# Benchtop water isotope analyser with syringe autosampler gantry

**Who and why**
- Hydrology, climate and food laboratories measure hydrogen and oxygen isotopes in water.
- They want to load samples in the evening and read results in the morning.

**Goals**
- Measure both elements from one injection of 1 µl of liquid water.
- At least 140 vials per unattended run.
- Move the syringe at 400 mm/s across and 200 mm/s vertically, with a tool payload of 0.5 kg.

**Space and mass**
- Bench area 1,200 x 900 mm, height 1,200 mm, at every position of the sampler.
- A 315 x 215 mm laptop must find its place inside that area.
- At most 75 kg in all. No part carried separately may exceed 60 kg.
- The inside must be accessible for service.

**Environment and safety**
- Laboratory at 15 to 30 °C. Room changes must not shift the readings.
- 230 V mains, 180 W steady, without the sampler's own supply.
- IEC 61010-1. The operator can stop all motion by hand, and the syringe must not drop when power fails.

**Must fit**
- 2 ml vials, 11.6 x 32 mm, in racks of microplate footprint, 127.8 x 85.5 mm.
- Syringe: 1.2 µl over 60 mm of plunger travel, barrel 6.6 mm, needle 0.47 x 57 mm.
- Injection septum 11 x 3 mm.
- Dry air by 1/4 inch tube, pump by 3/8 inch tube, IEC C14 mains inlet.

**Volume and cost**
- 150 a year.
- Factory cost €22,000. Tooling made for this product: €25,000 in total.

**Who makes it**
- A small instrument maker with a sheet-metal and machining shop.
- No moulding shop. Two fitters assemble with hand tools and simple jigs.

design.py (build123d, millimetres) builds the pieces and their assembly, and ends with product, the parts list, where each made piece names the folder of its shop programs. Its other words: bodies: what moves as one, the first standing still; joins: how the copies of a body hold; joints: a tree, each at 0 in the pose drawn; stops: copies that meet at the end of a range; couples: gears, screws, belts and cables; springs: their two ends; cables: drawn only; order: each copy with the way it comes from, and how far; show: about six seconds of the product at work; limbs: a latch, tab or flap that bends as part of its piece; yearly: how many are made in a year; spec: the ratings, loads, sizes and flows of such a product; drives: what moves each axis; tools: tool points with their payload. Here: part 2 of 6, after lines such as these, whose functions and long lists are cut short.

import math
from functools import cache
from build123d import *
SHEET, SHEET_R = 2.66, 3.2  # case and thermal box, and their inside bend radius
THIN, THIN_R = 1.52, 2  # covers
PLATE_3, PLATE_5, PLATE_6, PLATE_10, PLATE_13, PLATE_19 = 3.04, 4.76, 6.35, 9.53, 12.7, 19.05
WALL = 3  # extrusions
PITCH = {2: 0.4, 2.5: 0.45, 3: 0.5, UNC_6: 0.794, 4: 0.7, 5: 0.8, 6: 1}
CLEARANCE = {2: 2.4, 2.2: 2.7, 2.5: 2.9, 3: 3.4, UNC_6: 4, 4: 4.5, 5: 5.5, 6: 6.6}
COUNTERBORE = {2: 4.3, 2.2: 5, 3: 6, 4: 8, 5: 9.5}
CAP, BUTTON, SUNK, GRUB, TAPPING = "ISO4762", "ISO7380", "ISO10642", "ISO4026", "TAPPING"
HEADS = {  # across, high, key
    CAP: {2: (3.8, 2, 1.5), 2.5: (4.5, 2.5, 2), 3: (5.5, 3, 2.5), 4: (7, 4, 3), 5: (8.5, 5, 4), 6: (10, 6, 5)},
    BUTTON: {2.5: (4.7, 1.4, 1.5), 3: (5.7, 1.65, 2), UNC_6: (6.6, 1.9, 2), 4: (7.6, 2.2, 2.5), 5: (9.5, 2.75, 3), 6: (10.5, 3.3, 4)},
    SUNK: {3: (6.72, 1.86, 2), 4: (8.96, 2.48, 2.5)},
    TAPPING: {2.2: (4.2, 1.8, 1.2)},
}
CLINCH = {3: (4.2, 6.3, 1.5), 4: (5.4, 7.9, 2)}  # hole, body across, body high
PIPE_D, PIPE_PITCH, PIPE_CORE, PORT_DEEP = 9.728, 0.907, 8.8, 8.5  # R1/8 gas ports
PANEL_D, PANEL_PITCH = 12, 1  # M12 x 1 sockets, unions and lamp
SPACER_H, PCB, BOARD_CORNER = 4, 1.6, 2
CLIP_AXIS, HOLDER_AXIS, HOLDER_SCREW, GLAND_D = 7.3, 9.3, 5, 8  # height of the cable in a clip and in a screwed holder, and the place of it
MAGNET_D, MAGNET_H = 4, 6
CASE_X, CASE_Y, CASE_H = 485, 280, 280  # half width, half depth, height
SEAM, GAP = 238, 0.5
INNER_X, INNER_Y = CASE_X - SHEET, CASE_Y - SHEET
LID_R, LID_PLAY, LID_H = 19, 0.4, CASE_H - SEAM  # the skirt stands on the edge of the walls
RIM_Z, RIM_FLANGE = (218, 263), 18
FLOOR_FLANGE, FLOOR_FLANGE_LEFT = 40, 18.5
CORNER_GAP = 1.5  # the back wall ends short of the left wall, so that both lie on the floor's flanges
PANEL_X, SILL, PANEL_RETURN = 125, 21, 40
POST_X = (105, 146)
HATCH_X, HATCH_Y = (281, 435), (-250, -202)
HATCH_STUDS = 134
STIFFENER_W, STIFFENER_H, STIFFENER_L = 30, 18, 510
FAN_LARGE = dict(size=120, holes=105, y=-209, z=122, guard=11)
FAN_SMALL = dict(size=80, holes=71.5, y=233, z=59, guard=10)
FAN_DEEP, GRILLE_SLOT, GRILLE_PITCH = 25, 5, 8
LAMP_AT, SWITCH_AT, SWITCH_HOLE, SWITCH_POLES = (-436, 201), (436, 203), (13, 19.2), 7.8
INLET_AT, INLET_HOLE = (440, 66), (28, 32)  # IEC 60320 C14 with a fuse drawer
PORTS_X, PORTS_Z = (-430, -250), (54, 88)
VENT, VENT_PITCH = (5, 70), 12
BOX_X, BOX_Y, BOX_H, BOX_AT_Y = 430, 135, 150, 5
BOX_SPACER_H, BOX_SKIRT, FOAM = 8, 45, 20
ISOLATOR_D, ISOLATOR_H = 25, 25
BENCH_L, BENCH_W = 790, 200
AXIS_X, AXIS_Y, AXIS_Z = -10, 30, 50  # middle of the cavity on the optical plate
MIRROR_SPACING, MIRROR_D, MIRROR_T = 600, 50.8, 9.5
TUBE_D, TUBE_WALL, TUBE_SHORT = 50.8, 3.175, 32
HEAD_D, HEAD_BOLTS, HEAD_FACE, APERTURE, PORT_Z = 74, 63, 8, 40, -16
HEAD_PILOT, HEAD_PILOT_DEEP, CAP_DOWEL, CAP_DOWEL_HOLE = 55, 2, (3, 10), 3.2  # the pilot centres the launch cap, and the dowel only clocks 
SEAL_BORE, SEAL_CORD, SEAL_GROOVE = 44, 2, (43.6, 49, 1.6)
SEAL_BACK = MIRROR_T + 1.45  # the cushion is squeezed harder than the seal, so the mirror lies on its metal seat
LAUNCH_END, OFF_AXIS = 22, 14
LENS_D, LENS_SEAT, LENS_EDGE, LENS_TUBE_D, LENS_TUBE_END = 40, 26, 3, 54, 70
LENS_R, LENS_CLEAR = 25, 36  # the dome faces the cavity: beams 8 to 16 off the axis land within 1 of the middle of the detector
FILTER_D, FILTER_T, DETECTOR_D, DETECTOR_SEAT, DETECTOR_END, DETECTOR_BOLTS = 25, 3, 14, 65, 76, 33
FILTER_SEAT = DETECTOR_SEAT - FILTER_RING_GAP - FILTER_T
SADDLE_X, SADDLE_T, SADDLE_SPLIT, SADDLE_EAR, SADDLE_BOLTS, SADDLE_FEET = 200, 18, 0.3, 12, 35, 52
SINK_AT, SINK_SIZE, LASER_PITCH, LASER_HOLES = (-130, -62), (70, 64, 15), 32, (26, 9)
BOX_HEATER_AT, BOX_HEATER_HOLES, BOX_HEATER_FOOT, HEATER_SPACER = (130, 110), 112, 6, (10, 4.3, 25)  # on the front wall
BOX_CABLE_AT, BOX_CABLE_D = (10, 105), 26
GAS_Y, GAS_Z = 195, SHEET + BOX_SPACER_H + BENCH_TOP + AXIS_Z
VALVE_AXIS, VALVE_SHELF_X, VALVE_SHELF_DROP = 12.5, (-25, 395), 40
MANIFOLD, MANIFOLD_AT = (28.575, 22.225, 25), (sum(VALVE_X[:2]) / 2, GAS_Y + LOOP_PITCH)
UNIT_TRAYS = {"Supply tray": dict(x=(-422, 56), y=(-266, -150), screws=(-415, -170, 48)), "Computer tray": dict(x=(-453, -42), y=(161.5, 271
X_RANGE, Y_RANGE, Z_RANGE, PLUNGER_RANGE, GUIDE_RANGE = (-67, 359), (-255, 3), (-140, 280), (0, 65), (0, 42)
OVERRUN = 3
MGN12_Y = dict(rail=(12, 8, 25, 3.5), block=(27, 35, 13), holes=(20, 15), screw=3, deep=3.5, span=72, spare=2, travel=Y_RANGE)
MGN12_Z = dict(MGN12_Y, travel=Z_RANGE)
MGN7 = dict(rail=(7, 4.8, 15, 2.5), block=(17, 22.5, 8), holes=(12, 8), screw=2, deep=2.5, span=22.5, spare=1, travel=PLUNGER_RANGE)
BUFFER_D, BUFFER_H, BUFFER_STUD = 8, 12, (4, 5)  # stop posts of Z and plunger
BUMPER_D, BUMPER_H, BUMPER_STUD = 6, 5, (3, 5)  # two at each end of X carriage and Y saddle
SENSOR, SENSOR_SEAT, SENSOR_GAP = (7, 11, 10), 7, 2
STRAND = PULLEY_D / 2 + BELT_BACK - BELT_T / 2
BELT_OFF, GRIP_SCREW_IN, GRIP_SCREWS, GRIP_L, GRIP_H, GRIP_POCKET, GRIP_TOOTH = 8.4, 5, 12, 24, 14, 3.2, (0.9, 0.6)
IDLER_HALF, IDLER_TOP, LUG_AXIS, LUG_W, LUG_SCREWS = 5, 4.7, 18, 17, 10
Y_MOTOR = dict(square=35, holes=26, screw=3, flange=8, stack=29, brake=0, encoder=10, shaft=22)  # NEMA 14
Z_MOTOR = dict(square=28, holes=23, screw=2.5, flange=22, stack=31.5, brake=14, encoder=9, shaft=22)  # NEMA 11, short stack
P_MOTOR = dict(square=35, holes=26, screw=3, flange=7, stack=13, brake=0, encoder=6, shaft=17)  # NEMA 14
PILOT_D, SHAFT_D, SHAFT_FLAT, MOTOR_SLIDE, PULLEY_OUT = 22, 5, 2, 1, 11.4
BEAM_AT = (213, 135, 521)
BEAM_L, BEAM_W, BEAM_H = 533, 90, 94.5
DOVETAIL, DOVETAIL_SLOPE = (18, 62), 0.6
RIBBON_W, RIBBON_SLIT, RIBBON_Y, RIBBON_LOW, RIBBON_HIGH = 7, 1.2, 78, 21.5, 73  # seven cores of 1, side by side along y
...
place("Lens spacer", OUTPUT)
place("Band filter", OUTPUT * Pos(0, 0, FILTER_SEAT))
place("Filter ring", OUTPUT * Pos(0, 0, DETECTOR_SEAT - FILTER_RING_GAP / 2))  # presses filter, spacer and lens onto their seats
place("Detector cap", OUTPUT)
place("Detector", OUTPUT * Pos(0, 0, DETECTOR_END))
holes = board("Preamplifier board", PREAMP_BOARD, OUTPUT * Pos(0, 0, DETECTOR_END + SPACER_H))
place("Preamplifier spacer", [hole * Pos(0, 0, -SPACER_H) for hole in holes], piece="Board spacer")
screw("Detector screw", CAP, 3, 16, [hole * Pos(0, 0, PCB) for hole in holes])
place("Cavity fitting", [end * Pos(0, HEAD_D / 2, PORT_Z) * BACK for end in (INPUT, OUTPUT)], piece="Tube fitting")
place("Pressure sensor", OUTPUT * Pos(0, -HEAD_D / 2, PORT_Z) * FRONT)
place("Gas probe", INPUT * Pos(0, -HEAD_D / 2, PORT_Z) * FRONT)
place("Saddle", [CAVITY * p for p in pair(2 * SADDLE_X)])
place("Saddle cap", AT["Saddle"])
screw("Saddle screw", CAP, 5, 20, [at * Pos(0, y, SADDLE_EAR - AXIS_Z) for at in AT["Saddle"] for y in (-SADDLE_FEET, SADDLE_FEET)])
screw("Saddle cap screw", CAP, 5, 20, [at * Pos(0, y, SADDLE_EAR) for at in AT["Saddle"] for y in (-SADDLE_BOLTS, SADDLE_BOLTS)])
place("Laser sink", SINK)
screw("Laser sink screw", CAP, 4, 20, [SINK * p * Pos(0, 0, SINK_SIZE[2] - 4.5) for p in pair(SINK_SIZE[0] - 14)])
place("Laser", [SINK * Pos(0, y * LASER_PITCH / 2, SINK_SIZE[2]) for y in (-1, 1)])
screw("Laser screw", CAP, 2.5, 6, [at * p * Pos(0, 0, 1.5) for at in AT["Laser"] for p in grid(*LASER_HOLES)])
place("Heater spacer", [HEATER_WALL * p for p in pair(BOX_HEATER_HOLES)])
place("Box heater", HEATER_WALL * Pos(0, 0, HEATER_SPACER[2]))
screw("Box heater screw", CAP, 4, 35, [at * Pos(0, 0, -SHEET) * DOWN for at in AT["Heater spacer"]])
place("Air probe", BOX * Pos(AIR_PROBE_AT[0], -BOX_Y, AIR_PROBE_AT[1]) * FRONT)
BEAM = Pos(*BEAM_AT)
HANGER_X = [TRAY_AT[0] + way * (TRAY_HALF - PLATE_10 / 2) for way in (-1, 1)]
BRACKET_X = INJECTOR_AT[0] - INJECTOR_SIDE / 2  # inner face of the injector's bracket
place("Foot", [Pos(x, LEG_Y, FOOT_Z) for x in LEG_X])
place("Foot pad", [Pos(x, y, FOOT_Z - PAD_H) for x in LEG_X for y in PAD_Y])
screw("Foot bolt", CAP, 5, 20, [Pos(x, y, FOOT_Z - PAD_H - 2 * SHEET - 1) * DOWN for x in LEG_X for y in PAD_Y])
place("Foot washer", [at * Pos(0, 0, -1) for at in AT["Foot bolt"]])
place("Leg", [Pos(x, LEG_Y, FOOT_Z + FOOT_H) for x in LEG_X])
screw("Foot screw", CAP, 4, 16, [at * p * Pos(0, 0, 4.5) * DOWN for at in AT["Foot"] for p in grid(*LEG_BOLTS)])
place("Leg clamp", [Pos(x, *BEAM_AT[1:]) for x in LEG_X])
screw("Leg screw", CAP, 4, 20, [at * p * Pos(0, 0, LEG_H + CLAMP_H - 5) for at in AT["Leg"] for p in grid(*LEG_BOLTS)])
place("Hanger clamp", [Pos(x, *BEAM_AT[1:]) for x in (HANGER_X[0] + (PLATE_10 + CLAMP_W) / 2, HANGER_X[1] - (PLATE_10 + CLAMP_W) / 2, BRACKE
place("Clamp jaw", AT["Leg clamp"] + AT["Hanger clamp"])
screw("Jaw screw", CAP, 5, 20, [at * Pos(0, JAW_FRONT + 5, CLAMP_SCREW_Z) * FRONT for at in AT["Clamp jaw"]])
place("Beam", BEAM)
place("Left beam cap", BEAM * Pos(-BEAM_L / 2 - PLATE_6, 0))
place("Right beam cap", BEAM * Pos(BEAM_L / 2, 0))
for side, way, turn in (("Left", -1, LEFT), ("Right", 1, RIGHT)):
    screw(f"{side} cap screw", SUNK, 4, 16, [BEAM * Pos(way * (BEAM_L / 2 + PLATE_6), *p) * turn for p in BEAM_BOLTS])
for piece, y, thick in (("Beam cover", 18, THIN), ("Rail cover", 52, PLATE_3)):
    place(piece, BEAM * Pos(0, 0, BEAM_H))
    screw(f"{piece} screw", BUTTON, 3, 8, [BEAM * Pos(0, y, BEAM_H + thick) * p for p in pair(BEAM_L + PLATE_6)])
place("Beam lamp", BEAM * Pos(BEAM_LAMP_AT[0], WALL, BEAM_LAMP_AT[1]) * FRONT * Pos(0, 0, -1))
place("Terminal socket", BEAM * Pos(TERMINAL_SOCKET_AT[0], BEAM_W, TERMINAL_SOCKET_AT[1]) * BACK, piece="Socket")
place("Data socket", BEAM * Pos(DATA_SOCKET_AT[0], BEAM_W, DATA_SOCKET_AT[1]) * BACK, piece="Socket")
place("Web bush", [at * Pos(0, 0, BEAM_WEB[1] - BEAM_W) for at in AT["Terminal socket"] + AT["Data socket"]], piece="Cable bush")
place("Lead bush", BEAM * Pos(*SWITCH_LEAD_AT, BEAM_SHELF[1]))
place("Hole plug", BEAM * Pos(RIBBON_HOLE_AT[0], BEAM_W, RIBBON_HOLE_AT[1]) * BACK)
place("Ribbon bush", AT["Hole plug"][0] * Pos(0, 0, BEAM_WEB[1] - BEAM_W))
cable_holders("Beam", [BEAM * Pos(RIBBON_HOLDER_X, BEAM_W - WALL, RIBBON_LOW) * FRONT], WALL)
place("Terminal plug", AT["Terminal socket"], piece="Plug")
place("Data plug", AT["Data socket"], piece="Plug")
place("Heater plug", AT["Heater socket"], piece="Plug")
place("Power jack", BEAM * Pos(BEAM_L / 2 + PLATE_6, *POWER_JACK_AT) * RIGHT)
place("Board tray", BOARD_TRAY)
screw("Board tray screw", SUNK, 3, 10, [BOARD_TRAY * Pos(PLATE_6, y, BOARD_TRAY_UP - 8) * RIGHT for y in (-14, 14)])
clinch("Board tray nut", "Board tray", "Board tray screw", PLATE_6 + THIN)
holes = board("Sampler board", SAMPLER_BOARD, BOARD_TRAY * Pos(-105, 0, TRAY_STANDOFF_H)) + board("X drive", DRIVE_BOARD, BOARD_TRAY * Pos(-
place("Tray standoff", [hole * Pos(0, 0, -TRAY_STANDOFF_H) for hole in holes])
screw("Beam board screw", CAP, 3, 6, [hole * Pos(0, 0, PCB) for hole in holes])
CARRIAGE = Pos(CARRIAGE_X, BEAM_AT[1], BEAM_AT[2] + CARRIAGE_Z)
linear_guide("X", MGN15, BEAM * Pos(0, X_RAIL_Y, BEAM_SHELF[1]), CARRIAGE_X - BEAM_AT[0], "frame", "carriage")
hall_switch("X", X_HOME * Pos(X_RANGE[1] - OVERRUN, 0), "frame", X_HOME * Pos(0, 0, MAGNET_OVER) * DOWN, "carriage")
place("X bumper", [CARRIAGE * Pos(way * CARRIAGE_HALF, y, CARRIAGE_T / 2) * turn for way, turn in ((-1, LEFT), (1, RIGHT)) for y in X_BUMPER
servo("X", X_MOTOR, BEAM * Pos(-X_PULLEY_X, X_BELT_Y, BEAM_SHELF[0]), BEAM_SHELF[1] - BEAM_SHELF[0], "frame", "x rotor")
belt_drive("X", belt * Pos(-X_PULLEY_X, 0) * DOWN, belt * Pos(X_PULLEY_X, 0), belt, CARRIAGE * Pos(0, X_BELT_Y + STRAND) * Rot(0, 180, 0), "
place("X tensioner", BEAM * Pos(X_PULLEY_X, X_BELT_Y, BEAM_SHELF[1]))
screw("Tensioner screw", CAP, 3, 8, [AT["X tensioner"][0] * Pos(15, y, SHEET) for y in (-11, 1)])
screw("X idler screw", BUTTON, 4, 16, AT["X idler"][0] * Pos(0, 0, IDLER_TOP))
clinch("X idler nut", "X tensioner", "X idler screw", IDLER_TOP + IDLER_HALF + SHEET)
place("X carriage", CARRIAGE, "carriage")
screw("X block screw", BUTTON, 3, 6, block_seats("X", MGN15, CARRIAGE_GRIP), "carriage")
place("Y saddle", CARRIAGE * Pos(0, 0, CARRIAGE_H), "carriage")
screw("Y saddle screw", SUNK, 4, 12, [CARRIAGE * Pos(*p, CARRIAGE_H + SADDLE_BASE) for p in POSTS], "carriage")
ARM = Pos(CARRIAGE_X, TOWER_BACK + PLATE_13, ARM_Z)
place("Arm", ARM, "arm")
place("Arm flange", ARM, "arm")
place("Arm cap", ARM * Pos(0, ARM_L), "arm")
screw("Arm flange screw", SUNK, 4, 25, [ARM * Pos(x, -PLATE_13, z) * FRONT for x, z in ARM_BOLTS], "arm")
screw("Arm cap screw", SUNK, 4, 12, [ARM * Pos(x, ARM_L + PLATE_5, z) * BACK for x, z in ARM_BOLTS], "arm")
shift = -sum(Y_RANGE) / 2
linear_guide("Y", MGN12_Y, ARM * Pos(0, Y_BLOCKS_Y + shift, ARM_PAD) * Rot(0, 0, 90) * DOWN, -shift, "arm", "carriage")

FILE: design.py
Y_HOME = ARM * Pos(0, Y_BLOCKS_Y + Y_MAGNET_AT[1], ARM_PAD)
hall_switch("Y", Y_HOME * Pos(Y_SWITCH_X, OVERRUN - Y_RANGE[1]) * DOWN, "arm", Y_HOME * Pos(Y_MAGNET_AT[0], 0, -MAGNET_OVER), "carriage")
screw("Y block screw", CAP, 3, 25, block_seats("Y", MGN12_Y, 22), "carriage")
Y_FACE = ARM * Pos(Y_BELT_X + PULLEY_OUT, Y_MOTOR_Y, Y_BELT_Z) * Rot(0, 0, -90) * FRONT
servo("Y", Y_MOTOR, Y_FACE, PLATE_6, "arm", "y rotor")
place("Y motor plate", Y_FACE, "arm")
# The tension screw draws the motor back from outside; two screws in slots of the roof then clamp its plate
screw("Y tension screw", SUNK, 3, 10, Y_FACE * Pos(Y_MOTOR_Y - ARM_L - PLATE_5, 6, PLATE_6 / 2) * LEFT, "arm")
screw("Y plate screw", CAP, 3, 10, [Y_FACE * Pos(x, ARM_PAD - Y_BELT_Z + Y_PLATE_GRIP, PLATE_6 / 2) * BACK for x in (-7, 7)], "arm")
place("Y bumper", [ARM * Pos(x, Y_BLOCKS_Y + y, z) * turn for x, y, turn in zip((0, Y_BELT_X + PULLEY_OUT - PLATE_6 / 2), Y_POST_ENDS, (FRONT, BACK)) for z in Y_BUMPERS_Z], "carriage", "Bumper")
idler = ARM * Pos(Y_BELT_X, LUG_AXIS, Y_BELT_Z) * Rot(0, 0, 90) * FRONT
belt_drive("Y", Y_FACE * Pos(0, 0, PULLEY_OUT), idler, idler * Pos((Y_MOTOR_Y - LUG_AXIS) / 2, 0),
           ARM * Pos(Y_POST_X[0], Y_BLOCKS_Y, Y_BELT_Z - STRAND) * Rot(0, 0, 90) * BACK, "arm", "carriage", Y_POST_X[1] - Y_POST_X[0], (CAP, 3, 45))
place("Ribbon guide", CARRIAGE * Pos(Y_POST_X[1], RIBBON_Y), "carriage")
place("Saddle clip", ARM * Pos(Y_POST_X[1] + CHUTE_WALL, *SADDLE_CLIP_AT) * RIGHT * Rot(0, 0, -90), "carriage", "Ribbon clip")
screw("Saddle clip screw", BUTTON, 3, 10, AT["Saddle clip"][0] * Pos(-5, 0, 3), "carriage")
cable_holders("Arm", [ARM * Pos(ARM_HALF - WALL, y, ARM_HOLDER_Z) * LEFT * Rot(0, 0, 90) for y in ARM_HOLDERS_Y], WALL, "arm")

# ---- tower and Z axis
TOWER = Pos(NEEDLE_X, TOWER_BACK, TOWER_Z)
SLIDE = Pos(NEEDLE_X, TOWER_BACK + NEEDLE_Y, SLIDE_Z)
place("Spine", TOWER, "arm")
screw("Spine screw", BUTTON, 4, 12, [ARM * Pos(x, -PLATE_13 - WALL, z) * FRONT for x, z in ((-20, 10), (-20, 45), (23, 10), (23, 48))], "arm")
place("Spine bush", ARM * Pos(ARM_CABLE_AT[0], -PLATE_13 - WALL, ARM_CABLE_AT[1]) * FRONT, "arm", "Ribbon bush")
round_pin, diamond_pin = [ARM * Pos(x, TOWER_DOWEL[1] - PLATE_13 - WALL, z) * FRONT for x, z in TOWER_DOWELS]
pin_line = (round_pin.inverse() * diamond_pin).position
place("Tower dowel", round_pin, "arm", "Dowel")
place("Tower dowel", diamond_pin * Rot(0, 0, math.degrees(math.atan2(pin_line.Y, pin_line.X))), "arm", "Diamond pin")
place("Wing clip", TOWER * Pos(*WING_CLIP_AT) * BACK * Rot(0, 0, 90), "arm", "Cable clip")
place("Tower foot", TOWER, "arm")
screw("Tower foot screw", SUNK, 3, 10, [TOWER * Pos(*p, -PLATE_3) * DOWN for p in TOWER_BOLTS], "arm")
place("Tower cap", TOWER * Pos(0, 0, TOWER_H), "arm")
screw("Tower cap screw", SUNK, 3, 10, [TOWER * Pos(*p, TOWER_H + 3) for p in TOWER_BOLTS], "arm")
place("Window", TOWER * Pos(0, 0, WINDOW_Z[0]), "arm")
place("Tower cover", TOWER * Pos(0, 0, WINDOW_Z[1] + GAP), "arm")
screw("Window screw", BUTTON, 3, 5, [TOWER * Pos(NOSE_X + THIN, COVER_SCREW_Y, z) * RIGHT for z in (WINDOW_Z[0] + 25, WINDOW_Z[1] - 25)], "arm")
screw("Tower cover screw", BUTTON, 3, 5, [TOWER * Pos(NOSE_X + THIN, COVER_SCREW_Y, z) * RIGHT for z in (WINDOW_Z[1] + 25, TOWER_H - 25)], "arm")
UPRIGHT = FRONT * Rot(0, 0, 90)  # x up, z to the front
shift = sum(Z_RANGE) / 2
linear_guide("Z", MGN12_Z, TOWER * Pos(0, TOWER_PAD, SLIDE_Z - TOWER_Z + Z_BLOCKS_Z + shift) * UPRIGHT, -shift, "arm", "slide")
Z_HOME = TOWER * Pos(0, 0, SLIDE_Z - TOWER_Z + Z_DOG_Z)
hall_switch("Z", Z_HOME * Pos(Z_SWITCH_X, -WALL, Z_RANGE[1] - OVERRUN) * UPRIGHT, "arm", Z_HOME * Pos(Z_SWITCH_X, -WALL - MAGNET_OVER) * BACK, "slide")
place("Z dog", SLIDE * Pos(Z_DOG_X, SLIDE_FRONT, Z_DOG_Z) * BACK, "slide", "Dowel")
place("Z buffer", [Z_HOME * Pos(Z_DOG_X, TOWER_PAD, end + beyond) * FRONT for end, beyond in zip(Z_RANGE, about(BUFFER_D + TOWER_DOWEL[0]))], "arm", "Buffer")
Z_FACE = TOWER * Pos(Z_BELT_X - PULLEY_OUT, Z_BELT_Y, Z_MOTOR_Z) * RIGHT
servo("Z", Z_MOTOR, Z_FACE, PLATE_6, "arm", "z rotor")
place("Z motor plate", Z_FACE, "arm")
screw("Z plate screw", SUNK, 3, 8, [Z_FACE * Pos(x, -Z_BELT_Y, PLATE_6 / 2) * BACK for x in (-6, 6)], "arm")
idler = TOWER * Pos(Z_BELT_X, Z_BELT_Y, LUG_AXIS) * LEFT
belt_drive("Z", Z_FACE * Pos(0, 0, PULLEY_OUT), idler, idler * Pos((Z_MOTOR_Z - LUG_AXIS) / 2, 0),
           SLIDE * Pos(Z_BELT_X - BELT_OFF, Z_BELT_Y + STRAND - NEEDLE_Y, Z_GRIP_Z) * RIGHT, "arm", "slide")
place("Belt keeper", AT["Z belt clamp"], "slide")
for axis, base, length in (("Y", PLATE_13, 20), ("Z", PLATE_3, 10)):
    lug = AT[f"{axis} idler"][0] * Pos(0, 0, -IDLER_HALF - PLATE_6)
    place(f"{axis} idler lug", lug, "arm", "Idler lug")
    screw(f"{axis} idler screw", BUTTON, 4, 16, AT[f"{axis} idler"][0] * Pos(0, 0, IDLER_TOP), "arm")
    screw(f"{axis} lug screw", SUNK, 3, length, [lug * Pos(-LUG_AXIS - base, y * LUG_SCREWS / 2, PLATE_6 / 2) * LEFT for y in (-1, 1)], "arm")
holes = [hole for z in DRIVE_BOARDS_Z for hole in board("Tower drive", DRIVE_BOARD, TOWER * Pos(TOWER_X[1] - BOARD_RIB - SPACER_H, DRIVE_BOARD_Y, z) * LEFT, "arm", "Drive board")]
place("Tower board spacer", [hole * Pos(0, 0, -SPACER_H) for hole in holes], "arm", "Board spacer")
screw("Tower board screw", CAP, 3, 10, [hole * Pos(0, 0, PCB) for hole in holes], "arm")

# ---- Z slide, plunger drive and needle guide
place("Slide plate", SLIDE, "slide")
screw("Z block screw", CAP, 3, 6, block_seats("Z", MGN12_Z, 3), "slide")
place("Ribbon clip", SLIDE * Pos(30, SLIDE_FRONT, RIBBON_CLIP_Z) * FRONT, "slide")
screw("Ribbon clip screw", BUTTON, 3, 8, AT["Ribbon clip"][0] * Pos(-5, 0, 3), "slide")
SPINDLE = SLIDE * Pos(0, SCREW_Y)
place("Motor shelf", SPINDLE * Pos(0, 0, SHELF_Z), "slide")
screw("Motor shelf screw", CAP, 3, 10, [SLIDE * Pos(x, SLIDE_FRONT - SHELF_EAR_T, SHELF_Z + z) * FRONT for x in (-21.5, 21.5) for z in (10.5, 21.5)], "slide", black=True)
servo("Plunger", P_MOTOR, SPINDLE * Pos(0, 0, SHELF_Z + SHELF_T) * Rot(0, 0, -90) * DOWN, SHELF_T, "slide", "plunger rotor")
place("Coupling", SPINDLE * Pos(0, 0, COUPLING_Z), "plunger rotor")
screw("Coupling screw", GRUB, 3, 5, [SPINDLE * Pos(0, -SHAFT_FLAT - 5, COUPLING_Z + z) * FRONT for z in (4.5, COUPLING_H - 4)], "plunger rotor")
place("Lead screw", SPINDLE * Rot(0, 0, -90), "plunger rotor")
place("Bearing outer ring", SPINDLE * Pos(0, 0, SEAT_H - 4), "slide")
place("Bearing inner ring", SPINDLE * Pos(0, 0, SEAT_H - 4), "plunger rotor")
shift = PLUNGER_RANGE[1] / 2
linear_guide("Plunger", MGN7, SLIDE * Pos(P_RAIL_X, SLIDE_FRONT, SLIDER_Z + shift) * UPRIGHT, -shift, "slide", "plunger")
place("Plunger buffer", [AT["Plunger rail"][0] * p for p in pair(rail_length(MGN7) + BUFFER_D)], "slide", "Buffer")
hall_switch("Plunger", SLIDE * Pos(SLIDER_X + 1 + SENSOR_GAP + SENSOR[0] / 2, SLIDE_FRONT, SLIDER_Z + OVERRUN) * FRONT, "slide",
            SLIDE * Pos(SLIDER_X + 1 - MAGNET_H, P_MAGNET_Y, SLIDER_Z) * RIGHT, "plunger")
SLIDER_H = MGN7["block"][1] + 2 * MGN7["spare"]  # longer than its block, which so stays clear of the buffers
SLIDER = SLIDE * Pos(0, 0, SLIDER_Z - SLIDER_H / 2)
CHUCK_H = SLIDER_Z - SLIDER_H / 2 - CHUCK_Z
place("Plunger slider", SLIDER, "plunger")
screw("Plunger block screw", CAP, 2, 6, block_seats("Plunger", MGN7, SLIDER_WING), "plunger")
place("Lead nut", SLIDER * Pos(0, SCREW_Y, SLIDER_H), "plunger")
screw("Lead nut screw", CAP, 2.5, 8, [AT["Lead nut"][0] * p * Pos(0, 0, NUT_FLANGE[2]) for p in pair(NUT_SCREWS)], "plunger")
place("Plunger chuck", SLIDE * Pos(0, 0, CHUCK_Z), "plunger")
screw("Chuck screw", CAP, 3, 20, SLIDER * Pos(0, 0, 15.5), "plunger")
place("Thumb screw", SLIDE * Pos(BUTTON_D / 2 + THUMB_L, 0, sum(BUTTON_Z) / 2) * RIGHT, "plunger")
place("Syringe seat", SLIDE, "slide")
screw("Seat screw", SUNK, 4, 12, [SLIDE * Pos(x, SLIDE_BACK, SEAT_H / 2) * BACK for x in (-26, 10)], "slide")
place("Syringe holder", SLIDE, "slide")
screw("Holder screw", CAP, 3, 16, [SLIDE * Pos(x, -3, SEAT_H - 3.5) for x in (-21.5, -10.5)], "slide")
place("Syringe barrel", SLIDE, "slide")
place("Syringe needle", SLIDE, "slide")
place("Syringe plunger", SLIDE, "plunger")
place("Syringe latch", SLIDE * Pos(LATCH_X, 0, SEAT_H), "slide")
place("Latch screw", SLIDE * Pos(LATCH_X, 0, SEAT_H + LATCH_H), "slide", "Thumb screw")
ROD = SLIDE * Pos(*ROD_AT)
GUIDE_REACH, GUIDE_TURN = math.hypot(*ROD_AT), math.degrees(math.atan2(-ROD_AT[1], -ROD_AT[0]))
place("Guide rod", ROD * Pos(0, 0, ROD_SHOULDER), "needle guide")
place("Guide pin", ROD * Pos(0, KEYWAY_FLOOR + 0.2, ROD_PIN_Z) * BACK, "slide")  # fast in the holder; it passes through the sleeve and never leaves the keyway of the rod
place("Upper guide", ROD * Pos(0, 0, GUIDE_UPPER) * Rot(0, 0, GUIDE_TURN), "needle guide")
place("Guide spacer", ROD * Pos(0, 0, GUIDE_LOWER[1]), "needle guide")
place("Lower guide", ROD * Pos(0, 0, GUIDE_LOWER[0]) * Rot(0, 0, GUIDE_TURN), "needle guide")
place("Guide nut", ROD * Pos(0, 0, GUIDE_LOWER[0]) * DOWN, "needle guide")
place("Guide spring", ROD * Pos(0, 0, ROD_TOP), "slide")
place("Guide sleeve", ROD, "slide")
place("Spring cap", ROD, "slide")
place("Guide key", ROD * Pos(0, 0, GUIDE_KEY_Z) * Rot(0, 0, GUIDE_TURN) * BACK * Pos(0, 0, -GUIDE_KEY[1] / 2), "needle guide")
# The height at which the guide lifts off its switch tells of a vial, an empty well or a crash, and the needle's depth counts from there
hall_switch("Guide", SLIDE * Pos(ROD_AT[0], GUIDE_SWITCH_Y, ROD_MAGNET_Z) * UPRIGHT, "slide", ROD * Pos(0, 0, ROD_MAGNET_Z) * BACK, "needle guide", "Rod magnet")
place("Switch bracket", SLIDE * Pos(0, 0, ROD_MAGNET_Z), "slide")
screw("Switch bracket screw", CAP, 3, 16, [SLIDE * Pos(0, GUIDE_SWITCH_Y + SWITCH_BRACKET_T, ROD_MAGNET_Z) * p * BACK for p in pair(SWITCH_BRACKET_SCREWS)], "slide")

# ---- tray
TRAY = Pos(*TRAY_AT)
LAP_Y = TRAY_AT[1] + TRAY_Y[1]
place("Hanger", [Pos(x, HANGER_BACK, TRAY_AT[2]) for x in HANGER_X])
screw("Hanger screw", BUTTON, 4, 16, [Pos(x + way * PLATE_10 / 2, BEAM_AT[1] + y, BEAM_AT[2] - CLAMP_H / 2) * turn for x, way, turn in zip(HANGER_X, (-1, 1), (LEFT, RIGHT)) for y in SIDE_SCREWS_Y])
place("Hanger pin", [Pos(x + way * (PLATE_10 / 2 - SIDE_PIN[1]), BEAM_AT[1] + y, BEAM_AT[2] - CLAMP_H / 2) * turn for x, way, turn in zip(HANGER_X, (-1, 1), (LEFT, RIGHT)) for y in SIDE_PINS_Y])
place("Tray", TRAY)
screw("Tray screw", SUNK, 4, 16, [Pos(x, LAP_Y + y, TRAY_AT[2]) * DOWN for x in HANGER_X for y in (16, 40)])
place("Rack", [TRAY * Pos(0, k * RACK_PITCH, TRAY_FLOOR) for k in (1, 0, -1)])
place("Rack clip", TRAY * Pos(CLIP_X, TRAY_Y[0] + TRAY_RECESS))
screw("Rack clip screw", BUTTON, 2.5, 5, AT["Rack clip"][0] * Pos(0, -CLIP_T, 3) * FRONT)
place("Vial", [AT["Rack"][0] * Pos((k - (WELLS[0] - 1) / 2) * WELL_PITCH, (WELLS[1] - 1) / 2 * WELL_PITCH, WELL_FLOOR) for k in range(4)])
place("Vial cap", AT["Vial"])

# ---- injector
INJECTOR = Pos(*INJECTOR_AT)
place("Injector bracket", Pos(BRACKET_X - PLATE_6, HANGER_BACK, BEAM_AT[2]))
place("Injector stay", Pos(BRACKET_X + CLAMP_W, HANGER_BACK, BEAM_AT[2]))
place("Cross bar", Pos(BRACKET_X, *CROSS_BAR_AT) * RIGHT)

screw("Bracket screw", SUNK, 4, 12, [Pos(x, *p) * turn for x, turn in ((BRACKET_X - PLATE_6, LEFT), (BRACKET_X + CLAMP_W + PLATE_6, RIGHT))
                                     for p in (CROSS_BAR_AT, *[(BEAM_AT[1] + y, BEAM_AT[2] - CLAMP_H / 2) for y in SIDE_SCREWS_Y])])
for piece in ("Injector housing", "Injector base"):
    place(piece, INJECTOR)
place("Injector top", INJECTOR * Pos(0, 0, INJECTOR_SPIGOT))
place("Injector block", INJECTOR * Pos(0, 0, INJECTOR_BLOCK[0]))
place("Injector insulator", INJECTOR * Pos(0, 0, INJECTOR_BLOCK[1]))
place("Septum", INJECTOR * Pos(0, 0, NECK_TOP))
place("Septum nut", INJECTOR * Pos(0, 0, NUT_Z[0]))
place("Injector heater", INJECTOR * Pos(0, -4, INJECTOR_BLOCK[0]))
place("Injector cut-out", INJECTOR * Pos(10, -4, INJECTOR_BLOCK[0]))
place("Injector filter", INJECTOR * Pos(0, INJECTOR_BLOCK_D / 2, INJECTOR_PORT_Z) * BACK)
place("Injector gland", INJECTOR * Pos(0, INJECTOR_SIDE / 2, INJECTOR_LEAD_Z) * BACK)
screw("Strap screw", CAP, 3, 16, [INJECTOR * Pos(-INJECTOR_SIDE / 2 - PLATE_6, y, STRAP_Z) * LEFT for y in (-15, 7)], black=True)
screw("Injector block screw", SUNK, 3, 20, [INJECTOR * Pos(0, 0, INJECTOR_H) * p for p in pair(26)])
screw("Injector base screw", BUTTON, 3, 8, [INJECTOR * Pos(x, INJECTOR_SIDE / 2, 7) * BACK for x in (-14, 14)])

# ---- terminal and laptop
TERMINAL = Pos(*TERMINAL_AT) * Rot(TERMINAL_TILT, 0, 0)
TERMINAL_ARM = BEAM * Pos(-BEAM_L / 2 - PLATE_6 / 2, 0)
for piece in ("Terminal front", "Terminal back", "Keypad"):
    place(piece, TERMINAL)
place("Display", TERMINAL * Pos(0, SCREEN_Y, -SHELL))
place("Display glass", AT["Display"][0])
holes = board("Terminal board", TERMINAL_BOARD, TERMINAL * Pos(0, TERMINAL_BOARD_Y, TERMINAL_BOARD_Z))
screw("Terminal screw", TAPPING, 2.2, 13, [at * Pos(0, 0, -5) * DOWN for at in holes + [TERMINAL * Pos(*p, TERMINAL_BOARD_Z) for p in TERMINAL_TOP_BOLTS]])
place("Dial encoder", TERMINAL * Pos(0, DIAL_Y, TERMINAL_BOARD_Z + PCB))
place("Dial shaft", AT["Dial encoder"][0], "dial")
place("Dial", TERMINAL * Pos(0, DIAL_Y), "dial")
place("Cable tie", TERMINAL * Pos(0, SHELL + BOOT_FLANGE - TERMINAL_L / 2, TERMINAL_LEAD_Z) * BACK)  # takes the pull off the plug
place("Lead boot", TERMINAL * Pos(0, -TERMINAL_L / 2, TERMINAL_LEAD_Z) * FRONT)
place("Cradle", TERMINAL * Pos(0, 0, -TERMINAL_T))
place("Terminal arm", TERMINAL_ARM)
screw("Terminal arm screw", CAP, 3, 10, [TERMINAL_ARM * Pos(0, y, -PLATE_3) * DOWN for y in (17, 31, 45)])
LAPTOP = LID * Pos(*LAPTOP_AT)
place("Laptop base", LAPTOP)
place("Laptop lid", LAPTOP * Pos(0, 3, 16) * Rot(LAPTOP_ANGLE, 0, 0))
place("Laptop screen", AT["Laptop lid"][0])
place("Laptop hinge", [LAPTOP * p for p in pair(238)])
STOP = LID * Pos(*STOP_AT)
for piece in ("Stop box", "Stop button"):
    place(piece, STOP)
screw("Stop box screw", BUTTON, 4, 8, [STOP * p * Pos(0, 0, -SHEET) * DOWN for p in pair(STOP_HOLES)])


# ================================================================ features that many pieces share
CUT = Mode.SUBTRACT
STANDING, HANGING = (Align.CENTER, Align.CENTER, Align.MIN), (Align.CENTER, Align.CENTER, Align.MAX)


def outline(corners):
    """A face through corners (x, y), or (x, y, radius) where the corner is rounded."""
    with BuildSketch() as sketch:
        Polygon(*[corner[:2] for corner in corners], align=None)
        for corner in corners:
            if len(corner) > 2:
                fillet(sketch.vertices().sort_by_distance(corner[:2])[0], corner[2])
    return sketch.sketch


def rectangle(x, y, radius=0):
    return [(u, v, radius)[:3 if radius else 2] for u, v in ((x[0], y[0]), (x[1], y[0]), (x[1], y[1]), (x[0], y[1]))]


def mirrored(side):
    """A symmetric outline from the corners of its right side."""
    return side + [(-corner[0], *corner[1:]) for corner in side[::-1]]


def prism(plane, corners, span, mode=Mode.ADD):
    """Extrudes an outline on plane over span, measured along the plane's normal."""
    extrude(plane.offset(span[0]) * outline(corners), span[1] - span[0], dir=plane.z_dir, mode=mode)


def block(x, y, z, radius=0, mode=Mode.ADD):
    prism(Plane.XY, rectangle(x, y, radius), z, mode)


def disc(d, z, at=(0, 0), mode=Mode.ADD):
    with Locations((*at, z[0])):
        Cylinder(d / 2, z[1] - z[0], align=STANDING, mode=mode)


def hexagon(flats, z, mode=Mode.ADD):
    prism(Plane.XY, [(flats / math.sqrt(3) * math.cos(k * math.pi / 3), flats / math.sqrt(3) * math.sin(k * math.pi / 3)) for k in range(6)], z, mode)


def slot(start, end, width, z, mode=CUT):
    with BuildSketch(Plane.XY.offset(z[0])) as sketch:
        SlotCenterPoint(((start[0] + end[0]) / 2, (start[1] + end[1]) / 2), end, width)
    extrude(sketch.sketch, z[1] - z[0], mode=mode)


def chamfered(profile):
    """The corners (radius, z) of a lathe profile given as (diameter, z), or (diameter, z, chamfer)."""
    points, corners = [Vector(p[0] / 2, p[1]) for p in profile], []
    for k, p in enumerate(profile):
        here, beside = points[k], (points[k - 1], points[(k + 1) % len(points)])
        corners += [here + (other - here).normalized() * p[2] for other in beside] if len(p) > 2 else [here]
    return [(c.X, c.Y) for c in corners]


def turned(profile, mode=Mode.ADD):
    revolve(Plane.XZ * outline(chamfered(profile)), Axis.Z, mode=mode)


def strip(path, t=SHEET, r=SHEET_R):
    """The section of a bent sheet. path runs along one face with the metal on its left; a corner (x, y, r) has its own inside radius."""
    points = [Vector(p[:2]) for p in path]
    lefts = [Vector(0, 0, 1).cross(b - a).normalized() for a, b in zip(points, points[1:])]
    near, far = [], []
    for k, point in enumerate(points):
        before, after = lefts[max(k - 1, 0)], lefts[min(k, len(lefts) - 1)]
        across = point + (before + after) * (t / (1 + before.dot(after)))
        inside, outward = (*path[k], r)[2], before.cross(after).Z > 0
        bent = 0 < k < len(points) - 1
        near.append((point.X, point.Y, inside + t * outward)[:2 + bent])
        far.append((across.X, across.Y, inside + t * (not outward))[:2 + bent])
    return near + far[::-1]


def side_plane(angle, way=1):
    """An upright plane whose x points outward at that angle, and whose y points up (way 1) or down (way -1)."""
    out = Vector(1, 0, 0).rotate(Axis.Z, angle)
    return Plane(origin=(0, 0, 0), x_dir=out, z_dir=out.cross(Vector(0, 0, way)))


def pan(half_x, half_y, heights, way=1, radius=SHEET_R):
    """A sheet with four flanges (right, rear, left, front), turned up from z = 0, or down."""
    bend = SHEET + radius
    block(about(2 * (half_x - bend)), about(2 * (half_y - bend)), sorted((0, way * SHEET)))
    for k, height in enumerate(heights):
        edge, along = (half_y, half_x) if k % 2 else (half_x, half_y)
        prism(side_plane(90 * k, way), strip([(edge - bend - 1, 0), (edge, 0), (edge, height)], r=radius), about(2 * (along - bend)))


def seats(piece, *names):
    """The places of those sets of copies, seen from the piece's own origin."""
    home = AT[piece][0].inverse()
    return [home * at for name in names for at in AT[name]]


def bore(piece, name, d, span):
    """A round hole on the axis of each copy of name, over span along it."""
    with Locations(*[at * Pos(0, 0, span[0]) for at in seats(piece, name)]):
        Cylinder(d / 2, span[1] - span[0], align=STANDING, mode=CUT)


def clearance(piece, *names, counterbore=0):
    """Clearance holes for those screws, countersunk for sunk heads, and counterbored so deep if asked."""
    for name in names:
        standard, d, length = SCREWS[name]
        bore(piece, name, CLEARANCE[d], (-length, 0))
        if standard == SUNK:
            head, high, _ = HEADS[SUNK][d]
            with Locations(*seats(piece, name)):
                Cone(d / 2, head / 2, high, align=HANGING, mode=CUT)
        if counterbore:
            bore(piece, name, COUNTERBORE[d], (0, counterbore))


def blind_thread(d, pitch, depth):
    """The profile of a blind tapped hole for a tip that reaches depth: thread, core hole and the drill's point."""
    thread = depth + 1.5 * pitch
    core = thread + 1.6 * pitch
    return [(0, 0), (d, 0), (d, -thread), (d - pitch, -thread), (d - pitch, -core), (0, -core - 0.3 * (d - pitch))]


def tapped(piece, *names, through=0):
    """Tapped holes for those screws: blind, or running on so far past their tips."""
    for name in names:
        _, d, length = SCREWS[name]
        if through:
            bore(piece, name, d, (-length - through, 0))
        else:
            drilled(seats(piece, name), blind_thread(d, PITCH[d], length))


def drilled(places, profile):
    with BuildPart(mode=Mode.PRIVATE) as tool:
        turned(profile)
    with Locations(*places):
        add(tool.part, mode=CUT)


def blind_hole(d, depth):
    return [(0, 0), (d, 0), (d, -depth), (0, -depth - 0.3 * d)]


def magnet_pocket(piece, name):
    drilled([at * Pos(0, 0, MAGNET_H) for at in seats(piece, name)], blind_hole(MAGNET_D + 0.1, MAGNET_H))


def bumper_threads(piece, name):
    drilled(seats(piece, name), blind_thread(BUMPER_STUD[0], PITCH[BUMPER_STUD[0]], BUMPER_STUD[1]))


def gas_port(depth):
    """The profile of an R1/8 port whose core hole goes on to depth."""
    return [(0, 1), (PIPE_D, 1), (PIPE_D, -PORT_DEEP), (PIPE_CORE, -PORT_DEEP), (PIPE_CORE, -depth), (0, -depth - 0.3 * PIPE_CORE)]


def clinch_holes(piece):
    for name, sheet in CLINCHED:
        if sheet == piece:
            bore(piece, name, CLINCH[int(COPIES[name][0].rpartition("-")[0][-1])][0], (-SHEET, 0))


def vents(at, count):
    """A row of upright slots in a wall whose outer face is at."""
    with BuildSketch(Plane(at)) as slots:
        with GridLocations(VENT_PITCH, 1, count, 1):
            SlotOverall(VENT[1], VENT[0], rotation=90)
    extrude(slots.sketch, -SHEET, mode=CUT)


# ================================================================ case
def make_case_floor():
    with BuildPart() as part:
        pan(INNER_X, INNER_Y, (FLOOR_FLANGE, FLOOR_FLANGE, FLOOR_FLANGE_LEFT, FLOOR_FLANGE))
        clinch_holes("Case floor")
        for name, d in (("Control standoff", CLINCH[3][0]), ("Unit standoff", CLINCH[3][0]), ("Main earth stud", 4), ("Box stud", 6)):
            bore("Case floor", name, d, (0, SHEET))
    return part.part


def unit_tray(name, *units):
    with BuildPart() as part:
        block(UNIT_TRAYS[name]["x"], UNIT_TRAYS[name]["y"], (0, SHEET), 4)
        clearance(name, *[f"{own} screw" for own in (name, *units)])
    return part.part


def make_supply_tray():
    return unit_tray("Supply tray", "24 V supply", "12 V supply")


def make_computer_tray():
    return unit_tray("Computer tray", "Computer", "Disk")

def make_front_wall():
    with BuildPart() as part:
        prism(Plane.XY, strip([(-CASE_X, CASE_Y), (-CASE_X, -CASE_Y), (CASE_X, -CASE_Y), (CASE_X, PANEL_RETURN - GAP - CASE_Y)]), (0, SEAM))
        prism(Plane.XZ, [(PANEL_X - GAP, SILL - GAP, 1), (CASE_X + 1, SILL - GAP), (CASE_X + 1, SEAM), (PANEL_X - GAP, SEAM)], (0, CASE_Y), CUT)
        bore("Front wall", "Large fan guard", FAN_LARGE["size"] - 6, (-SHEET, 0))
        with BuildSketch(Plane(seats("Front wall", "Small fan guard")[0])) as grille:  # stops the finger that the small guard lets by
            for k in range(-4, 5):
                with Locations((0, k * GRILLE_PITCH)):
                    SlotOverall(round(2 * math.sqrt((FAN_SMALL["size"] / 2 - 3) ** 2 - (k * GRILLE_PITCH) ** 2)), GRILLE_SLOT)
        extrude(grille.sketch, -SHEET, mode=CUT)
        clearance("Front wall", "Large fan screw", "Small fan screw")
        bore("Front wall", "Lamp", PANEL_D + 0.2, (-SHEET, 0))
    return part.part


def make_back_wall():
    with BuildPart() as part:
        prism(Plane.XY, strip([(CASE_X, PANEL_RETURN + GAP - CASE_Y), (CASE_X, CASE_Y), (CORNER_GAP - INNER_X, CASE_Y)]), (0, SEAM))
        prism(Plane.XZ, rectangle(PORTS_X, PORTS_Z, 3), (-CASE_Y, -INNER_Y), CUT)
        prism(Plane.XZ, rectangle(about(INLET_HOLE[0], INLET_AT[0]), about(INLET_HOLE[1], INLET_AT[1]), 2), (-CASE_Y, -INNER_Y), CUT)
        for name in ("Gas union", "Heater socket"):
            bore("Back wall", name, PANEL_D + 0.2, (-SHEET, 0))
        clearance("Back wall", "Valve shelf screw")
        clinch_holes("Back wall")
        vents(Pos(200, CASE_Y, 170) * BACK, 16)
        vents(Pos(CASE_X, -150, 130) * Rot(0, 0, 90) * FRONT, 12)
    return part.part


def make_service_panel():
    with BuildPart() as part:
        prism(Plane.XY, strip([(PANEL_X + GAP - CASE_X, 0), (0, 0), (0, PANEL_RETURN - GAP)]), (SILL + GAP, SEAM - GAP))
        prism(Plane.XZ, rectangle(about(SWITCH_HOLE[0], SWITCH_AT[0] - CASE_X), about(SWITCH_HOLE[1], SWITCH_AT[1])), (-SHEET, 0), CUT)
        clearance("Service panel", "Panel screw")
        bore("Service panel", "Panel earth stud", 4, (0, SHEET))
    return part.part


def make_panel_post():
    with BuildPart() as part:
        prism(Plane.XZ, rectangle(POST_X, (FLOOR_FLANGE + GAP, RIM_Z[0] - GAP), 2), (-SHEET, 0))
        clinch_holes("Panel post")
    return part.part


def long_rim(name, *screws):
    """The angle inside the wall's top edge on which the lid's skirt is screwed."""
    high = RIM_Z[1] - RIM_Z[0]
    with BuildPart() as part:
        prism(Plane.YZ, strip([(RIM_FLANGE, high), (0, high), (0, 0)]), about(2 * (CASE_X - LID_R - 2)))
        clinch_holes(name)
        clearance(name, *screws)
    return part.part


def side_rim(name, *screws):
    with BuildPart() as part:
        prism(Plane.XZ, rectangle(about(2 * (CASE_Y - LID_R - 2)), (0, CASE_H - LID_R - RIM_Z[0] - 3), 3), (-SHEET, 0))
        clinch_holes(name)
        clearance(name, *screws)
    return part.part


def make_front_rim():
    return long_rim("Front rim", "Front rim holder screw")


def make_rear_rim():
    return long_rim("Rear rim")


def make_left_rim():
    return side_rim("Left rim")


def make_right_rim():
    return side_rim("Right rim", "Right rim holder screw")


def make_lid():
    """Four skirts on a wide radius."""
    with BuildPart() as part:
        pan(CASE_X + LID_PLAY, CASE_Y + LID_PLAY, [LID_H] * 4, -1, LID_R - SHEET)
        block(HATCH_X, HATCH_Y, (-SHEET, 0), 2, CUT)
        clearance("Lid", "Front lid screw", "Rear lid screw", "Left lid screw", "Right lid screw", "Foot bolt", "Stop box screw")
    return part.part


def make_lid_corner():
    with BuildPart() as part:
        prism(Plane.XY, [(0, 0), (LID_R, 0), (LID_R, LID_R, SHEET + SHEET_R), (0, LID_R)], (-LID_H, 0))
        for angle in (0, 90):
            prism(side_plane(angle), [(-1, 0), (LID_R, 0, LID_R), (LID_R, -LID_H), (-1, -LID_H)], about(3 * LID_R), Mode.INTERSECT)
    return part.part


def make_lid_stiffener():
    half = STIFFENER_W / 2
    with BuildPart() as part:
        prism(Plane.XZ, strip([(half, -STIFFENER_H), (half, 0), (-half, 0), (-half, -STIFFENER_H)]), about(STIFFENER_L))
        clearance("Lid stiffener", "Foot bolt")
        bore("Lid stiffener", "Lid earth stud", 4, (0, SHEET))
    return part.part


HATCH_SIZE = (HATCH_X[1] - HATCH_X[0], HATCH_Y[1] - HATCH_Y[0])


def make_hatch():
    with BuildPart() as part:
        block(about(HATCH_SIZE[0] - 2 * GAP), about(HATCH_SIZE[1] - 2 * GAP), (-SHEET, 0), 1.5)
        bore("Hatch", "Hatch stud", 4, (0, SHEET))
    return part.part


def make_hatch_ledge():
    with BuildPart() as part:
        block((-HATCH_SIZE[0] / 2 - 16, HATCH_SIZE[0] / 2 + 1), (-HATCH_SIZE[1] / 2 - 10, HATCH_SIZE[1] / 2 + 16), (-SHEET, 0), 3)
        block(about(HATCH_STUDS - 20), about(HATCH_SIZE[1] - 14), (-SHEET, 0), 3, CUT)
        bore("Hatch ledge", "Hatch stud", 5, (SHEET, 2 * SHEET))
    return part.part


def make_valve_shelf():
    with BuildPart() as part:
        prism(Plane.YZ, strip([(0, -VALVE_SHELF_DROP), (0, 0), (GAS_Y - 17 - INNER_Y, 0)]), VALVE_SHELF_X)
        clearance("Valve shelf", "Valve screw", "Manifold screw")
        clinch_holes("Valve shelf")
    return part.part


def make_manifold():
    """Joins sample and dry air in front of the cavity."""
    with BuildPart() as part:
        block(about(MANIFOLD[0]), about(MANIFOLD[1]), (0, MANIFOLD[2]))
        drilled(seats("Manifold", "Manifold fitting"), gas_port(10.2))
        with Locations(Pos(0, 0, VALVE_AXIS) * RIGHT):
            Cylinder(PIPE_CORE / 2, MANIFOLD[0], mode=CUT)
        tapped("Manifold", "Manifold screw")
    return part.part


# ================================================================ thermal box and optics
def make_thermal_box():
    with BuildPart() as part:
        pan(BOX_X, BOX_Y, [BOX_H] * 4)
        bore("Thermal box", "Isolator", CLEARANCE[6] + 1, (-SHEET, 0))
        clinch_holes("Thermal box")
        bore("Thermal box", "Box grommet", BOX_CABLE_D + 6, (-SHEET, 0))
        bore("Thermal box", "Tube grommet", 12, (-SHEET, 0))
        bore("Thermal box", "Air probe", GLAND_D, (-SHEET, 0))
        clearance("Thermal box", "Box heater screw")
    return part.part


def make_box_lid():
    with BuildPart() as part:
        pan(BOX_X + LID_PLAY + SHEET, BOX_Y + LID_PLAY + SHEET, [BOX_SKIRT] * 4, -1)
        clearance("Box lid", "Box lid screw")
    return part.part


def liner(length, width):
    block(about(length), width, (0, FOAM), 3)


def make_floor_foam():
    with BuildPart() as part:
        liner(2 * FOAM_X, about(2 * FOAM_Y))
        bore("Floor foam", "Isolator", ISOLATOR_D + 5, (0, FOAM))
    return part.part


def make_lid_foam():
    with BuildPart() as part:
        liner(2 * FOAM_X, about(2 * FOAM_Y))
    return part.part


def make_front_foam():
    with BuildPart() as part:
        liner(2 * FOAM_X, (0, FOAM_H))
        bore("Front foam", "Box grommet", BOX_CABLE_D + 14, (-2 * FOAM, 0))
        for name in ("Heater spacer", "Air probe"):
            bore("Front foam", name, HEATER_SPACER[0] + 8, about(4 * FOAM))
    return part.part


def make_rear_foam():
    with BuildPart() as part:
        liner(2 * FOAM_X, (0, FOAM_H))
        bore("Rear foam", "Tube grommet", 20, (-2 * FOAM, 0))
    return part.part


def make_end_foam():
    with BuildPart() as part:
        liner(2 * (FOAM_Y - FOAM), (0, FOAM_H))
    return part.part


def ring(d, hole, height, edge=0.3):
    return [(hole, 0, edge), (d, 0, edge), (d, height, edge), (hole, height, edge)]


BOX_SPACER = ring(24, CLEARANCE[6], BOX_SPACER_H, 0.5)


def make_box_spacer():
    with BuildPart() as part:
        turned(BOX_SPACER)
    return part.part


def make_optical_plate():
    with BuildPart() as part:
        block(about(BENCH_L), about(BENCH_W), (-PLATE_19, 0), 10)
        clearance("Optical plate", "Optical plate screw")
        tapped("Optical plate", "Saddle screw", "Laser sink screw")
    return part.part


def make_cavity_tube():
    with BuildPart() as part:
        with BuildSketch(Plane.YZ):
            Circle(TUBE_D / 2)
            Circle(TUBE_D / 2 - TUBE_WALL, mode=CUT)
        extrude(amount=MIRROR_SPACING / 2 - TUBE_SHORT, both=True)
    return part.part


MIRROR_SEAT, PILOT_FLOOR = MIRROR_D + 0.4, HEAD_FACE - HEAD_PILOT_DEEP
CAVITY_HEAD = [(TUBE_D + 0.2, -TUBE_SHORT - 8, 0.5), (HEAD_D, -TUBE_SHORT - 8, 1), (HEAD_D, HEAD_FACE, 0.5), (HEAD_PILOT, HEAD_FACE, 0.3), (HEAD_PILOT, PILOT_FLOOR),
               (MIRROR_SEAT, PILOT_FLOOR, 0.5), (MIRROR_SEAT, 0), (APERTURE, 0, 0.3), (APERTURE, -TUBE_SHORT), (TUBE_D + 0.2, -TUBE_SHORT)]


def make_cavity_head():
    with BuildPart() as part:
        turned(CAVITY_HEAD)
        turned([(d, z) for d, z in rectangle(SEAL_GROOVE[:2], (-SEAL_GROOVE[2], 0))], CUT)
        drilled(seats("Cavity head", "Cavity fitting", "Gas probe"), gas_port(20))
        drilled([p * Pos(0, 0, HEAD_FACE) for p in HEAD_SEATS], blind_thread(4, PITCH[4], 6))
        drilled([Pos(HEAD_BOLTS / 2, 0, HEAD_FACE)], blind_hole(CAP_DOWEL[0] - 0.02, CAP_DOWEL[1] / 2 + 1.5))
    return part.part


# The step of a cap that squeezes the cushion ring behind the mirror, and the spigot that centres it in the head.
MIRROR_STEP = [(SEAL_BORE + 2 * SEAL_CORD + 0.2, SEAL_BACK), (SEAL_BORE + 2 * SEAL_CORD + 0.2, SEAL_BACK - 1.2), (MIRROR_SEAT, SEAL_BACK - 1.2),
               (MIRROR_SEAT, PILOT_FLOOR + 0.2, 0.3), (HEAD_PILOT - 0.05, PILOT_FLOOR + 0.2, 0.3), (HEAD_PILOT - 0.05, HEAD_FACE)]
LAUNCH_CAP = [(HEAD_D, HEAD_FACE, 0.5), (HEAD_D, LAUNCH_END, 1), (12, LAUNCH_END, 0.3), (12, SEAL_BACK), *MIRROR_STEP]
LENS_TUBE = [(HEAD_D, HEAD_FACE, 0.5), (HEAD_D, HEAD_FACE + 10, 0.5), (LENS_TUBE_D, HEAD_FACE + 10), (LENS_TUBE_D, LENS_TUBE_END, 0.5), (LENS_D + 0.1, LENS_TUBE_END, 0.5),
             (LENS_D + 0.1, LENS_SEAT), (LENS_CLEAR, LENS_SEAT), (LENS_CLEAR, SEAL_BACK), *MIRROR_STEP]
LENS_SPACER = [(LENS_D - 3, LENS_SEAT + LENS_EDGE), (LENS_D - 0.1, LENS_SEAT + LENS_EDGE, 0.4), (LENS_D - 0.1, DETECTOR_SEAT - GAP, 0.4), (FILTER_D + 0.3, DETECTOR_SEAT - GAP, 0.3),
               (FILTER_D + 0.3, FILTER_SEAT), (FILTER_D - 3, FILTER_SEAT), (FILTER_D - 3, FILTER_SEAT - 3), (LENS_D - 3, FILTER_SEAT - 3)]
DETECTOR_CAP = [(DETECTOR_D + 0.1, DETECTOR_SEAT, 0.3), (LENS_D, DETECTOR_SEAT, 0.5), (LENS_D, LENS_TUBE_END), (LENS_TUBE_D, LENS_TUBE_END, 0.3), (LENS_TUBE_D, DETECTOR_END, 0.5),
                (DETECTOR_D + 0.1, DETECTOR_END, 0.3)]


def make_launch_cap():
    with BuildPart() as part:
        turned(LAUNCH_CAP)
        bore("Launch cap", "Collimator", 6, (-LAUNCH_END, 0))
        bore("Launch cap", "Cap dowel", CAP_DOWEL_HOLE, (0, LAUNCH_END))
        clearance("Launch cap", "Launch cap screw")
        tapped("Launch cap", "Collimator screw")
    return part.part


def make_lens_tube():
    with BuildPart() as part:
        turned(LENS_TUBE)
        clearance("Lens tube", "Lens tube screw")
        tapped("Lens tube", "Detector screw")
    return part.part


def make_lens_spacer():
    with BuildPart() as part:
        turned(LENS_SPACER)
    return part.part


def make_detector_cap():
    with BuildPart() as part:
        turned(DETECTOR_CAP)
        clearance("Detector cap", "Detector screw")
    return part.part


def make_saddle():
    foot, shoulder, ear = SADDLE_FEET + 8, SADDLE_BOLTS + 6, SADDLE_EAR - AXIS_Z
    side = [(foot, -AXIS_Z), (foot, ear, 2), (shoulder, ear, 5), (shoulder, -SADDLE_SPLIT)]
    with BuildPart() as part:
        prism(Plane.YZ, mirrored(side), about(SADDLE_T))
        with Locations(RIGHT):
            Cylinder(TUBE_D / 2, SADDLE_T, mode=CUT)
        clearance("Saddle", "Saddle screw")
        tapped("Saddle", "Saddle cap screw")
    return part.part


def make_saddle_cap():
    side = [(SADDLE_BOLTS + 6, SADDLE_SPLIT), (SADDLE_BOLTS + 6, SADDLE_EAR, 1), (28.5, SADDLE_EAR, 3.3), (19, 32, 10)]
    with BuildPart() as part:
        prism(Plane.YZ, mirrored(side), about(SADDLE_T))
        with Locations(RIGHT):
            Cylinder(TUBE_D / 2, SADDLE_T, mode=CUT)
        clearance("Saddle cap", "Saddle cap screw")
    return part.part


def make_laser_sink():
    with BuildPart() as part:
        block(about(SINK_SIZE[0]), about(SINK_SIZE[1]), (0, SINK_SIZE[2]), 4)
        clearance("Laser sink", "Laser sink screw", counterbore=4.5)
        tapped("Laser sink", "Laser screw")
    return part.part


def bare_board(layout, hole=3.2):
    with BuildPart() as part:
        block(about(layout["size"][0]), about(layout["size"][1]), (0, PCB), BOARD_CORNER)
        with Locations(*layout["holes"]):
            Cylinder(hole / 2, PCB, align=STANDING, mode=CUT)
    return part.part


def make_control_board():
    return bare_board(CONTROL_BOARD)


def make_preamplifier_board():
    return bare_board(PREAMP_BOARD)


def make_sampler_board():
    return bare_board(SAMPLER_BOARD)


def make_drive_board():
    return bare_board(DRIVE_BOARD)


def make_terminal_board():
    with BuildPart() as part:
        add(bare_board(TERMINAL_BOARD, CLEARANCE[2.2]))
        for way in (-1, 1):  # for the lugs of the dial's encoder
            disc(2.2, (0, PCB), (0, DIAL_Y - TERMINAL_BOARD_Y + way * 5.6), CUT)
    return part.part


# ================================================================ legs, clamps and beam
def make_foot():
    with BuildPart() as part:
        block(about(FOOT_W), (FOOT_Y[0] - LEG_Y, FOOT_Y[1] - LEG_Y), (0, FOOT_H), 1.5)
        clearance("Foot", "Foot screw", counterbore=4.5)
        tapped("Foot", "Foot bolt")
    return part.part


LEG_SECTION = rectangle(about(LEG_W), about(LEG_D), 2)
half = [(11, -27, 1), (11, -20, 1), (4, -20, 1), (4, -8, 1), (11, -8, 1), (11, 8, 1), (4, 8, 1), (4, 20, 1), (11, 20, 1), (11, 27, 1)]
LEG_HOLLOW = half + [(-x, -y, r) for x, y, r in half]


def make_leg():
    with BuildPart() as part:
        prism(Plane.XY, LEG_SECTION, (0, LEG_H))
        prism(Plane.XY, LEG_HOLLOW, (0, LEG_H), CUT)
        tapped("Leg", "Foot screw", "Leg screw")
    return part.part


CLAMP_SECTION = [(CLAMP_Y[0], -CLAMP_H), (CLAMP_Y[1], -CLAMP_H, 1), (CLAMP_Y[1], CLAW, 1), (DOVETAIL[1] - CLAW * DOVETAIL_SLOPE, CLAW), (DOVETAIL[1], 0), (CLAMP_Y[0], 0)]
